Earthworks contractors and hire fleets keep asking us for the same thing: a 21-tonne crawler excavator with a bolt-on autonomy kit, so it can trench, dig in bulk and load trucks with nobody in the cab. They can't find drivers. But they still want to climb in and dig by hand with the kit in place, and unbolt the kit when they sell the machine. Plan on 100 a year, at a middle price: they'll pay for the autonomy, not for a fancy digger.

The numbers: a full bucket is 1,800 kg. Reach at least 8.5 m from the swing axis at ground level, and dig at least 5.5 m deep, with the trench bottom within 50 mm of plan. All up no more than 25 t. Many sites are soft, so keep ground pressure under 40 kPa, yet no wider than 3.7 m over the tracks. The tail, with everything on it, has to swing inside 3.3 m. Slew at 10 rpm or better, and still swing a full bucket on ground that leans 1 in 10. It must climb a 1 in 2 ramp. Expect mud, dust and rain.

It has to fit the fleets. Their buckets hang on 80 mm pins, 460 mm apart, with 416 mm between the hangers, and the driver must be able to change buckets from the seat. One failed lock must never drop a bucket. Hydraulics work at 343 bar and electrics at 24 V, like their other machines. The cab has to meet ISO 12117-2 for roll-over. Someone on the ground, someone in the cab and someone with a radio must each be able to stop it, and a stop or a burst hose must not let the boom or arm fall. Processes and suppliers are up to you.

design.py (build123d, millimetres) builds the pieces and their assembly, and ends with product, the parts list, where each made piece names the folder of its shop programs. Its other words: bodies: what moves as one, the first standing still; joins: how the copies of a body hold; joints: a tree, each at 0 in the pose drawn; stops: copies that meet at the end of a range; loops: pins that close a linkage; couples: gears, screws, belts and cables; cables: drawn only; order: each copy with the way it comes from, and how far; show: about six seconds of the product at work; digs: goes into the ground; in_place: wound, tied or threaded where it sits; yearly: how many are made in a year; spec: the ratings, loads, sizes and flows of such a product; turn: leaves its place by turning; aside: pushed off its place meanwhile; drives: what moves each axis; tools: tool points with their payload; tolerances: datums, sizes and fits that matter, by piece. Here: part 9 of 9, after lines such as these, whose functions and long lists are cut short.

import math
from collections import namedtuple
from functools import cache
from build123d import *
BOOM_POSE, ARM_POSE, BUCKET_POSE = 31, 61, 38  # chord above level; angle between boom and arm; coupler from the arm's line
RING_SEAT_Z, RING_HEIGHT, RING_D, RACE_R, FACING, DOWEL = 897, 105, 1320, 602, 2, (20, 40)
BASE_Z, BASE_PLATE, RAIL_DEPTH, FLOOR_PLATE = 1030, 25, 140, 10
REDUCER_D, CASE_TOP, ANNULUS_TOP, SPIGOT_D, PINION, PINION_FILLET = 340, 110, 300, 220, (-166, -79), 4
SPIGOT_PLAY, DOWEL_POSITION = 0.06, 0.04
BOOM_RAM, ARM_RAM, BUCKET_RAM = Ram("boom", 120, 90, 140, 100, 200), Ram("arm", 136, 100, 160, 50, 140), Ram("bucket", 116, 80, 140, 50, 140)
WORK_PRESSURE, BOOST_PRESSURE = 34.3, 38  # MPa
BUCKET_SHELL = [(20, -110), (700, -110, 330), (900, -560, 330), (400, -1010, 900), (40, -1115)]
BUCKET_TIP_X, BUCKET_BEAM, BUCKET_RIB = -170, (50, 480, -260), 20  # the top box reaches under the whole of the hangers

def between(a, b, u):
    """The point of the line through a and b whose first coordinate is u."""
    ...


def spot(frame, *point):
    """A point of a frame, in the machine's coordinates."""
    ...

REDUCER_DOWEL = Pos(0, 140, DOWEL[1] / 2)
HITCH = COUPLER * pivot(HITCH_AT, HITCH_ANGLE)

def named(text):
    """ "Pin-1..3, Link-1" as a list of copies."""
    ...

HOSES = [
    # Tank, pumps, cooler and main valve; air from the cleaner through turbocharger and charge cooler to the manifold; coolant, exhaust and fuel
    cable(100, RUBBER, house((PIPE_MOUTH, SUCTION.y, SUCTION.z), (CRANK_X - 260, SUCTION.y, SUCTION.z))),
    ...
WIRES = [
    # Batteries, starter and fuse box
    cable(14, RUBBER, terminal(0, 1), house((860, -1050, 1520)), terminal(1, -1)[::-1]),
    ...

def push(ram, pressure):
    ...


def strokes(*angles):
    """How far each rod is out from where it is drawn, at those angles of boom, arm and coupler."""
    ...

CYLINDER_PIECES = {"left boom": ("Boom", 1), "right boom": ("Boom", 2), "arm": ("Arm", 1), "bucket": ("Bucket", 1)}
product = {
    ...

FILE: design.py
    # A cylinder has no brake: its shut spool and its holding or check valve keep the load
    "drives": [
        *[{"joint": f"{side} travel", "by": [f"Travel motor-{k}", f"Travel hub-{k}"], "rated": 33000, "peak": 33000, "speed": 260, "brake": True} for k, side in ((1, "left"), (2, "right"))],
        {"joint": "swing", "by": ["Swing motor-1", "Swing motor shaft-1"], "rated": 68000, "peak": 68000, "speed": 71, "brake": True},
        *[{"joint": f"{name} rod", "by": [f"{ram.axis.capitalize()} barrel-{k}", f"{ram.axis.capitalize()} piston-{k}"], "rated": push(ram, WORK_PRESSURE), "peak": push(ram, BOOST_PRESSURE), "speed": speed, "brake": True}
          for name, ram, k, speed in (("left boom", BOOM_RAM, 1, 370), ("right boom", BOOM_RAM, 2, 370), ("arm", ARM_RAM, 1, 490), ("bucket", BUCKET_RAM, 1, 330))],
        {"joint": "coupler lock", "by": ["Lock cylinder-1", "Lock cylinder rod-1"], "rated": 49000, "peak": 49000, "speed": 40, "brake": True},
        {"joint": "safety bolt", "by": ["Safety lock-1", "Safety lock bolt-1"], "rated": 10000, "peak": 10000, "speed": 40},
    ],

    # The reducer's dowel holes are reamed in jigs that centre on the spigot and on its bore
    "tolerances": {name: {"datums": [[SPIGOT_D / 2 + 15, 0, 0], [r, 0, -BASE_PLATE]], "features": [{"at": spot(REDUCER_DOWEL, 0, 0, depth), "position": DOWEL_POSITION}]}
                   for name, r, depth in (("Reducer case", (SPIGOT_D - SPIGOT_PLAY) / 2, -DOWEL[1] / 4), ("Reducer seat", SPIGOT_D / 2, -DOWEL[1]))},
    "tools": [{"on": "Cutting edge-1", "at": spot(HITCH, *between(*BUCKET_SHELL[3:], BUCKET_TIP_X), 0), "payload_kg": 1800}],
    "digs": named("Cutting edge-1, Bucket shell-1, Bucket side-1..2, Bucket wear strip-1..4, Bucket beam-1, Bucket gusset-1..2"),
    "show": [
        {"move": {"left travel": 180, "right travel": 180, **strokes(30, 125, 105)}, "seconds": 1.3},
        {"move": strokes(10, 125, 105), "seconds": 0.8},
        {"move": strokes(17, 106, 65), "seconds": 0.6},
        {"move": strokes(22, 88, 25), "seconds": 0.6},
        {"move": {**strokes(42, 88, 0), "swing": 80}, "seconds": 1.4},
        {"move": strokes(42, 115, 115), "seconds": 1.0},
        {"move": {**strokes(BOOM_POSE, ARM_POSE, BUCKET_POSE), "swing": 0}, "seconds": 1.4},
    ],
    # Supply: two batteries and the alternator give 24 V, with the frame as the return; the fuse box feeds the starter, the valve board (10 A) and the rack's converter (20 A, 300 W in all).
    # Valve board: twelve 0.75 A drivers for the pilot valves of travel, swing, boom, arm and bucket (two looms), six inputs for the pressure sensors (one loom),
    # three drivers for the swing brake and travel speed (0.7 A each, on the pilot lock valve) and the coupler valve (1 A), with a lead each,
    # 24 V with CAN for the four inertial sensors (a chain along boom and arm) and the tablet, and CAN for the rack (roof harness). Swing and travel brakes close when the spools centre.
    # The five stop buttons and the radio stop lie in one closed loop, which holds the safety relay. It feeds the pilot valves, the pilot lock valve and the engine's control unit: a stop dumps the pilot oil and stops the engine.
    # The swing angle's sensor in the swivel is on the inertial sensors' CAN. The lamp's two cores run in the sensors' cables.
    # Converter: 24 V for computer, receiver and switch; the computer feeds the front lidars and cameras, the switch the rear lidar and radio, the receiver the antennas. No wire crosses the slewing ring.
    # Thin cables have two or more cores. The loom on the engine itself comes with it. The tracks have no speed sensors: the antennas and the swing angle give their place and heading.
    "cables": HOSES + WIRES,
    "spec": {"grams": 22000000, "volts": 24,
             "loads": [{"in": f"{kind} barrel-{k}", "bar": round(10 * WORK_PRESSURE)} for kind, k in CYLINDER_PIECES.values()]},
}
